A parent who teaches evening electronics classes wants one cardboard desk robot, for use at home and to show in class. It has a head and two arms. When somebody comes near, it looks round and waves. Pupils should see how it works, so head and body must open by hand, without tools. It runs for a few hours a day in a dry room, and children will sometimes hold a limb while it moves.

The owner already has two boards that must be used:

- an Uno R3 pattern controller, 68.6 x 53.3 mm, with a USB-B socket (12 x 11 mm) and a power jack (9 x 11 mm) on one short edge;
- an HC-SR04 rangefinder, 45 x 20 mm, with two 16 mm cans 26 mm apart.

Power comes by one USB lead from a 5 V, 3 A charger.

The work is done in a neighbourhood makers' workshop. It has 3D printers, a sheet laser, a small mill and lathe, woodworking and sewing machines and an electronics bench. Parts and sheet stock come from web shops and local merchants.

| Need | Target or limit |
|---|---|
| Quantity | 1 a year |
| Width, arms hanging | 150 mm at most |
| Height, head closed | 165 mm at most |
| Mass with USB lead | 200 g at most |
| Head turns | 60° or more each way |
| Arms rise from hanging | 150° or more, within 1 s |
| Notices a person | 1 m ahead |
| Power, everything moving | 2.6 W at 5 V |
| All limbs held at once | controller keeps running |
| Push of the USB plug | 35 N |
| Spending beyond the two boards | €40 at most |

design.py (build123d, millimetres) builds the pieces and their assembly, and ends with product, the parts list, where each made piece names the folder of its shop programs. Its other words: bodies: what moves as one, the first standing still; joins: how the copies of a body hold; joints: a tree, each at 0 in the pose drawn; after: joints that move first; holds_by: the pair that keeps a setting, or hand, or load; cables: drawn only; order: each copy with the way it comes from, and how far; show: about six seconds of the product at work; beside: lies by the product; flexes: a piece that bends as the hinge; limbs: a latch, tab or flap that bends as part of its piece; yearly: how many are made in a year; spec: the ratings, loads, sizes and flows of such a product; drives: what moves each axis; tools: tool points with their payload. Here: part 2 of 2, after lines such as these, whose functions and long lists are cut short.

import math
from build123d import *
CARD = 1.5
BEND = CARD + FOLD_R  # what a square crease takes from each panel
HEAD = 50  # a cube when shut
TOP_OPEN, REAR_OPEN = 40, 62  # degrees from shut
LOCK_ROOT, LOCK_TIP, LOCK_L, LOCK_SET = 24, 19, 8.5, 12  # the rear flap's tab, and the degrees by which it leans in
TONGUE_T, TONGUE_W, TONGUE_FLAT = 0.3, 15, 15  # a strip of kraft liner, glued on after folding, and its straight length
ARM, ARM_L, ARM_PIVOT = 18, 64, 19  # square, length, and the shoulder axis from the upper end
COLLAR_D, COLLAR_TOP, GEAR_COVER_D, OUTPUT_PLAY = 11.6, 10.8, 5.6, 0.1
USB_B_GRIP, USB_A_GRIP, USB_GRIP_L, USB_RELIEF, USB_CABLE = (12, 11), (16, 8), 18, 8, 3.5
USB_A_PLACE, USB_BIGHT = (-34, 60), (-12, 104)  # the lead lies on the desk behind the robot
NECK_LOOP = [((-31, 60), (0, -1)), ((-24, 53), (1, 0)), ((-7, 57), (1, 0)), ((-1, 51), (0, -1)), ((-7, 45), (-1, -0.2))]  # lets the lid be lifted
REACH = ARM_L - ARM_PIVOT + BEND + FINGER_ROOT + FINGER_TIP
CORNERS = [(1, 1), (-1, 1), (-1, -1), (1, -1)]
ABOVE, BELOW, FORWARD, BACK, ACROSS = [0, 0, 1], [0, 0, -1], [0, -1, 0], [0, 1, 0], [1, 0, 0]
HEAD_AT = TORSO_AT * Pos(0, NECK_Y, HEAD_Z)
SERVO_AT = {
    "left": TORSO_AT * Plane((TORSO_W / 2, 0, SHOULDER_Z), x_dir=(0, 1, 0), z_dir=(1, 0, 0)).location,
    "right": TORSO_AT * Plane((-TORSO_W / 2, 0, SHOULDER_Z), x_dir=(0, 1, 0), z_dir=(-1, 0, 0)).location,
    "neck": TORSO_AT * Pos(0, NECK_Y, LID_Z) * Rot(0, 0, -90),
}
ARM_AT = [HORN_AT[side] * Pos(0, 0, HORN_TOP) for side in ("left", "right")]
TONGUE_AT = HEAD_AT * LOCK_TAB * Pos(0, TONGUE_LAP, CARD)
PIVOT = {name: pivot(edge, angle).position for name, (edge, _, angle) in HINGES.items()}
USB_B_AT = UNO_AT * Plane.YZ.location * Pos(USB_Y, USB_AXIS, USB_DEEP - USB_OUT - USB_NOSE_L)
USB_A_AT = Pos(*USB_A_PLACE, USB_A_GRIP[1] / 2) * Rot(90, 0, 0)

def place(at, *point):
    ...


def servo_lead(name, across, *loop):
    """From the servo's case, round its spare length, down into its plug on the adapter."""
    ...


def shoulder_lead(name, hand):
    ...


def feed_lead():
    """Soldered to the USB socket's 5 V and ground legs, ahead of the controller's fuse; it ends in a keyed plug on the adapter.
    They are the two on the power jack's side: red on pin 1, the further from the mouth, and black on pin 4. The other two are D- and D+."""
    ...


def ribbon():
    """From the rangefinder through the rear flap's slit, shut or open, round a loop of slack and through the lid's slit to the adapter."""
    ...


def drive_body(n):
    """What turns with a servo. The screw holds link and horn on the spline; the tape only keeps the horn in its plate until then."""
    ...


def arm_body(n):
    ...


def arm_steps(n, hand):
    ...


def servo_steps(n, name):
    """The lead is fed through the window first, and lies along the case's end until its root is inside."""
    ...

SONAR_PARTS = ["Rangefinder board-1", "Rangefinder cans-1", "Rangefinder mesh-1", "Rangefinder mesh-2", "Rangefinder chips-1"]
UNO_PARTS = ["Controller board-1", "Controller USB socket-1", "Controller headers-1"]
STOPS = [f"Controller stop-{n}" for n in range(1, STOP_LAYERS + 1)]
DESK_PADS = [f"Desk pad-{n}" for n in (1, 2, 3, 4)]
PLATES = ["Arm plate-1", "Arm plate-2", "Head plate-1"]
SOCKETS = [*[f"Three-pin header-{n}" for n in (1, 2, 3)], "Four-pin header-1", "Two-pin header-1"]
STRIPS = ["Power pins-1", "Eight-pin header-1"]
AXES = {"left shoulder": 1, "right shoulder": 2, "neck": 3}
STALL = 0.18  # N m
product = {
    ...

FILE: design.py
    "bodies": {
        "torso": ["Torso-1"],
        "tongue": ["Tongue-1"],
        "left arm": arm_body(1),
        "right arm": arm_body(2),
        "head": [*drive_body(3), "Head plate-1", "Head-1", *SONAR_PARTS, "Ribbon plug-2"],
    },
    "joins": [
        ["Doubler-1", "Torso-1", "glue"], ["Doubler-2", "Torso-1", "glue"], ["Doubler-3", "Lid-1", "glue"],
        *[[f"Corner tape-{n}", "Lid-1", "glue"] for n in (1, 2, 3, 4)],
        *[[layer, under, "glue"] for layer, under in zip(STOPS, ["Torso-1", *STOPS])],
        *[[pad, "Torso-1", "glue"] for pad in DESK_PADS],
        ["Lid-1", "Torso-1", "snap"],
        # Card is crushed further than GRIP at horns and ports; what holds for certain is the recess with its screw, and the holes with the stop
        *[[f"Horn-{n}", seat, "press"] for n, plate in enumerate(PLATES, 1) for seat in (f"Servo output-{n}", plate)],
        *[[f"Horn tape-{n}", under, "glue"] for n, plate in enumerate(PLATES, 1) for under in (plate, f"Horn-{n}")],
        *[[f"{piece}-{n}", f"Arm-{n}", "glue"] for n in (1, 2) for piece in ("Arm plate", "Fingers")],
        ["Head plate-1", "Head-1", "glue"], ["Tongue-1", "rear flap", "glue"],
        ["Rangefinder cans-1", "Head-1", "glue"],  # hot glue all round each can, from inside, and under the crystal
        ["Controller USB socket-1", "Torso-1", "press"], ["Controller headers-1", "Torso-1", "press"],
        *[[strip, "Adapter board-1", "solder"] for strip in (*SOCKETS, *STRIPS)],
        *[[strip, "Controller headers-1", "press"] for strip in STRIPS],
        *[[f"Servo plug-{n}", f"Three-pin header-{n}", "press"] for n in AXES.values()], ["Feed plug-1", "Two-pin header-1", "press"],
        ["Ribbon plug-1", "Four-pin header-1", "press"], ["Ribbon plug-2", "Rangefinder chips-1", "press"], ["USB B plug-1", "Controller USB socket-1", "press"],
    ],
    "joints": [
        {"name": "neck", "type": "hinge", "on": "torso", "moves": "head", "at": place(SERVO_AT["neck"], 0, 0, COLLAR_TOP), "axis": ABOVE, "range": [-90, 90]},
        *[{"name": f"{side} shoulder", "type": "hinge", "on": "torso", "moves": f"{side} arm", "at": place(SERVO_AT[side], 0, 0, COLLAR_TOP), "axis": [-1, 0, 0], "range": [0, 180]}
          for side in ("left", "right")],
        {"name": "lock", "type": "hinge", "on": "rear flap", "moves": "tongue", "at": place(HEAD_AT, *PIVOT["lock tab"]), "axis": ACROSS, "range": [0, 90 - LOCK_SET], "flexes": "Tongue-1",
         "holds_by": ["tuck", "top flap"], "after": {"top flap": TOP_OPEN, "rear flap": REAR_OPEN}},
    ],
    "limbs": [  # they turn about their creases, which are meant to take a set
        {"name": "top flap", "of": "Head-1", "box": [[-HEAD, -HEAD, HEAD - CARD], [HEAD, HEAD / 2, 2 * HEAD]],
         "at": place(HEAD_AT, *PIVOT["top flap"]), "axis": [-1, 0, 0], "range": [TOP_OPEN - 90, TOP_OPEN]},
        {"name": "rear flap", "of": "Head-1", "box": [[-HEAD, HEAD / 2 - CARD, -1], [HEAD, 2 * HEAD, HEAD - BEND]],
         "at": place(HEAD_AT, *PIVOT["rear flap"]), "axis": ACROSS, "range": [REAR_OPEN - 90, REAR_OPEN]},
        {"name": "tuck", "of": "Tongue-1", "box": [[-HEAD, 0, -HEAD], [HEAD, HEAD, HEAD]], "at": place(TONGUE_AT, 0, 0, TONGUE_T), "axis": ACROSS, "range": [0, 90]},
    ],
    "drives": [{"joint": joint, "by": [f"Servo case-{n}", f"Servo output-{n}"], "rated": 0.06, "peak": STALL, "speed": 500, "brake": False} for joint, n in AXES.items()],
    "tools": [{"on": f"Fingers-{n}", "at": place(at, REACH, 0, ARM / 2), "payload_kg": 0} for n, at in enumerate(ARM_AT, 1)],
    # Source: one USB lead from a 5 V 3 A charger; 0.52 A with all three servos moving, 2.17 A while all three start or stall.
    # Servo rail, 5 V, 0.45 A moving and 2.1 A peak: from the USB socket's legs 1 and 4 by the feed lead to J7, and through F1 (holds 0.65 A, trips at 1.3 A) to C1 and J3 to J5.
    # Logic rail, 5 V, 0.07 A: through the controller's own fuse (holds 0.5 A) to its processor, and by its 5 V pin and J1 to the rangefinder.
    # At the peak, lead and plugs (0.15 ohm) leave the logic 4.65 V of the 4.5 that it needs. The feed plug is pulled while a computer loads the program.
    # Each servo has its driver and potentiometer inside, and takes 0.15 A moving, 0.7 A stalled; plugs (3 A) and adapter bear all three stalled.
    # Right shoulder: D2, by J3 and its own lead. Left shoulder: D3, by J4 and its own lead. Neck: D4, by J5 and its own lead.
    # Leads: brown ground, red 5 V, orange pulses. Rangefinder, 15 mA, by J6 and the ribbon: red 5 V, yellow trigger D7, green echo D6, blue ground.
    # All plugs on the adapter are keyed. The rangefinder is sold with bare pins: its plug goes on once, in view, red to Vcc.
    # It has no brake, fan or stop button: pulling the USB plug cuts the drives, and the reset button is reached through the rear wall.
    "cables": [
        *shoulder_lead("left", 1),
        *shoulder_lead("right", -1),
        *servo_lead("neck", ACROSS, *[((0, *point), (0, *heading), ACROSS) for point, heading in NECK_LOOP]),
        *ribbon(),
        *feed_lead(),
        {"d": USB_CABLE, "finish": "#aab4c0 plastic", "through": [
            ["torso", place(USB_B_AT, 0, 0, -USB_GRIP_L - USB_RELIEF), BACK],
            ["torso", [*USB_BIGHT, USB_CABLE / 2], [-1, 0, 0]],
            ["torso", place(USB_A_AT, 0, 0, -USB_GRIP_L - USB_RELIEF), FORWARD]]},
    ],
    "beside": ["USB A plug-1", "USB A grip-1"],
    "order": [
        {"put": ["Torso-1"]},
        {"put": ["Doubler-1"], "path": [[-10, 0, 0], [0, 0, 40]]},
        {"put": ["Doubler-2"], "path": [[10, 0, 0], [0, 0, 40]]},
        {"put": DESK_PADS, "from": BELOW, "travel": 20},  # their lower liners stay on until the robot is set down
        {"put": UNO_PARTS, "path": [[0, -7, 0], [0, 0, 90]]},  # with the feed lead soldered on
        *[{"put": [layer], "from": ABOVE, "travel": 80} for layer in STOPS],
        {"group": "adapter", "steps": [
            {"put": ["Adapter board-1"]},
            {"put": SOCKETS, "from": ABOVE, "travel": 10},
            {"put": STRIPS, "from": BELOW, "travel": 10}]},
        {"put": ["@adapter"], "from": ABOVE, "travel": 80},
        *servo_steps(1, "left"), *servo_steps(2, "right"),
        {"put": ["Servo plug-1", "Servo plug-2", "Feed plug-1"], "from": ABOVE, "travel": 70},
        *arm_steps(1, 1), *arm_steps(2, -1),
        {"group": "head", "steps": [
            {"put": ["Head-1"]},
            {"put": SONAR_PARTS, "path": [[0, 20, 0], [0, 40, -3], [0, 0, 70]]},
            {"put": ["Tongue-1"], "from": ABOVE, "travel": 60},
            {"put": ["Head plate-1"], "from": BELOW, "travel": 10},
            {"put": ["Horn-3"], "from": BELOW, "travel": 10},
            {"put": ["Horn tape-3"], "from": BELOW, "travel": 10}]},
        {"group": "lid", "steps": [
            {"put": ["Lid-1"]},
            *[{"put": [f"Corner tape-{n}"], "from": [x, y, 0], "travel": 20} for n, (x, y) in enumerate(CORNERS, 1)],
            {"put": ["Doubler-3"], "from": BELOW, "travel": 15},
            *servo_steps(3, "neck"),
            {"put": ["@head"], "from": ABOVE, "travel": 15},
            {"put": ["Horn screw-3"], "path": [[0, 0, 30], [0, 40, 0], [0, 0, 70]]},  # driven from above, with the top flap folded back upright
            {"put": ["Ribbon plug-2"], "path": [[0, 45, 0], [0, 0, 70]]}]},
        {"put": ["Servo plug-3", "Ribbon plug-1"], "from": ABOVE, "travel": 70},  # the lid lies beside the torso, with the ribbon led through it and the rear flap
        {"put": ["@lid"], "from": ABOVE, "travel": 25},
        {"put": ["USB B plug-1", "USB B grip-1"], "from": BACK, "travel": 45},
        {"put": ["USB A plug-1", "USB A grip-1"], "from": ABOVE, "travel": 20},
    ],
    "show": [
        {"move": {"top flap": TOP_OPEN, "rear flap": REAR_OPEN}, "seconds": 1},
        {"move": {"lock": 90 - LOCK_SET, "tuck": 90}, "seconds": 0.5},
        {"move": {"neck": 45, "left shoulder": 90}, "seconds": 1},
        {"move": {"neck": -45, "left shoulder": 0, "right shoulder": 180}, "seconds": 1.5},
        {"move": {"neck": 0, "left shoulder": 180, "right shoulder": 90}, "seconds": 1},
        {"move": {"left shoulder": 45, "right shoulder": 45}, "seconds": 1},
    ],
    "spec": {
        "grams": 137,
        "volts": 5, "watts": 2.6,
        "loads": [*[{"joint": joint, "newton_metres": STALL} for joint in AXES], {"on": "Controller USB socket-1", "newtons": 35, "way": FORWARD}],  # a stalled servo; the USB plug's push
    },
}
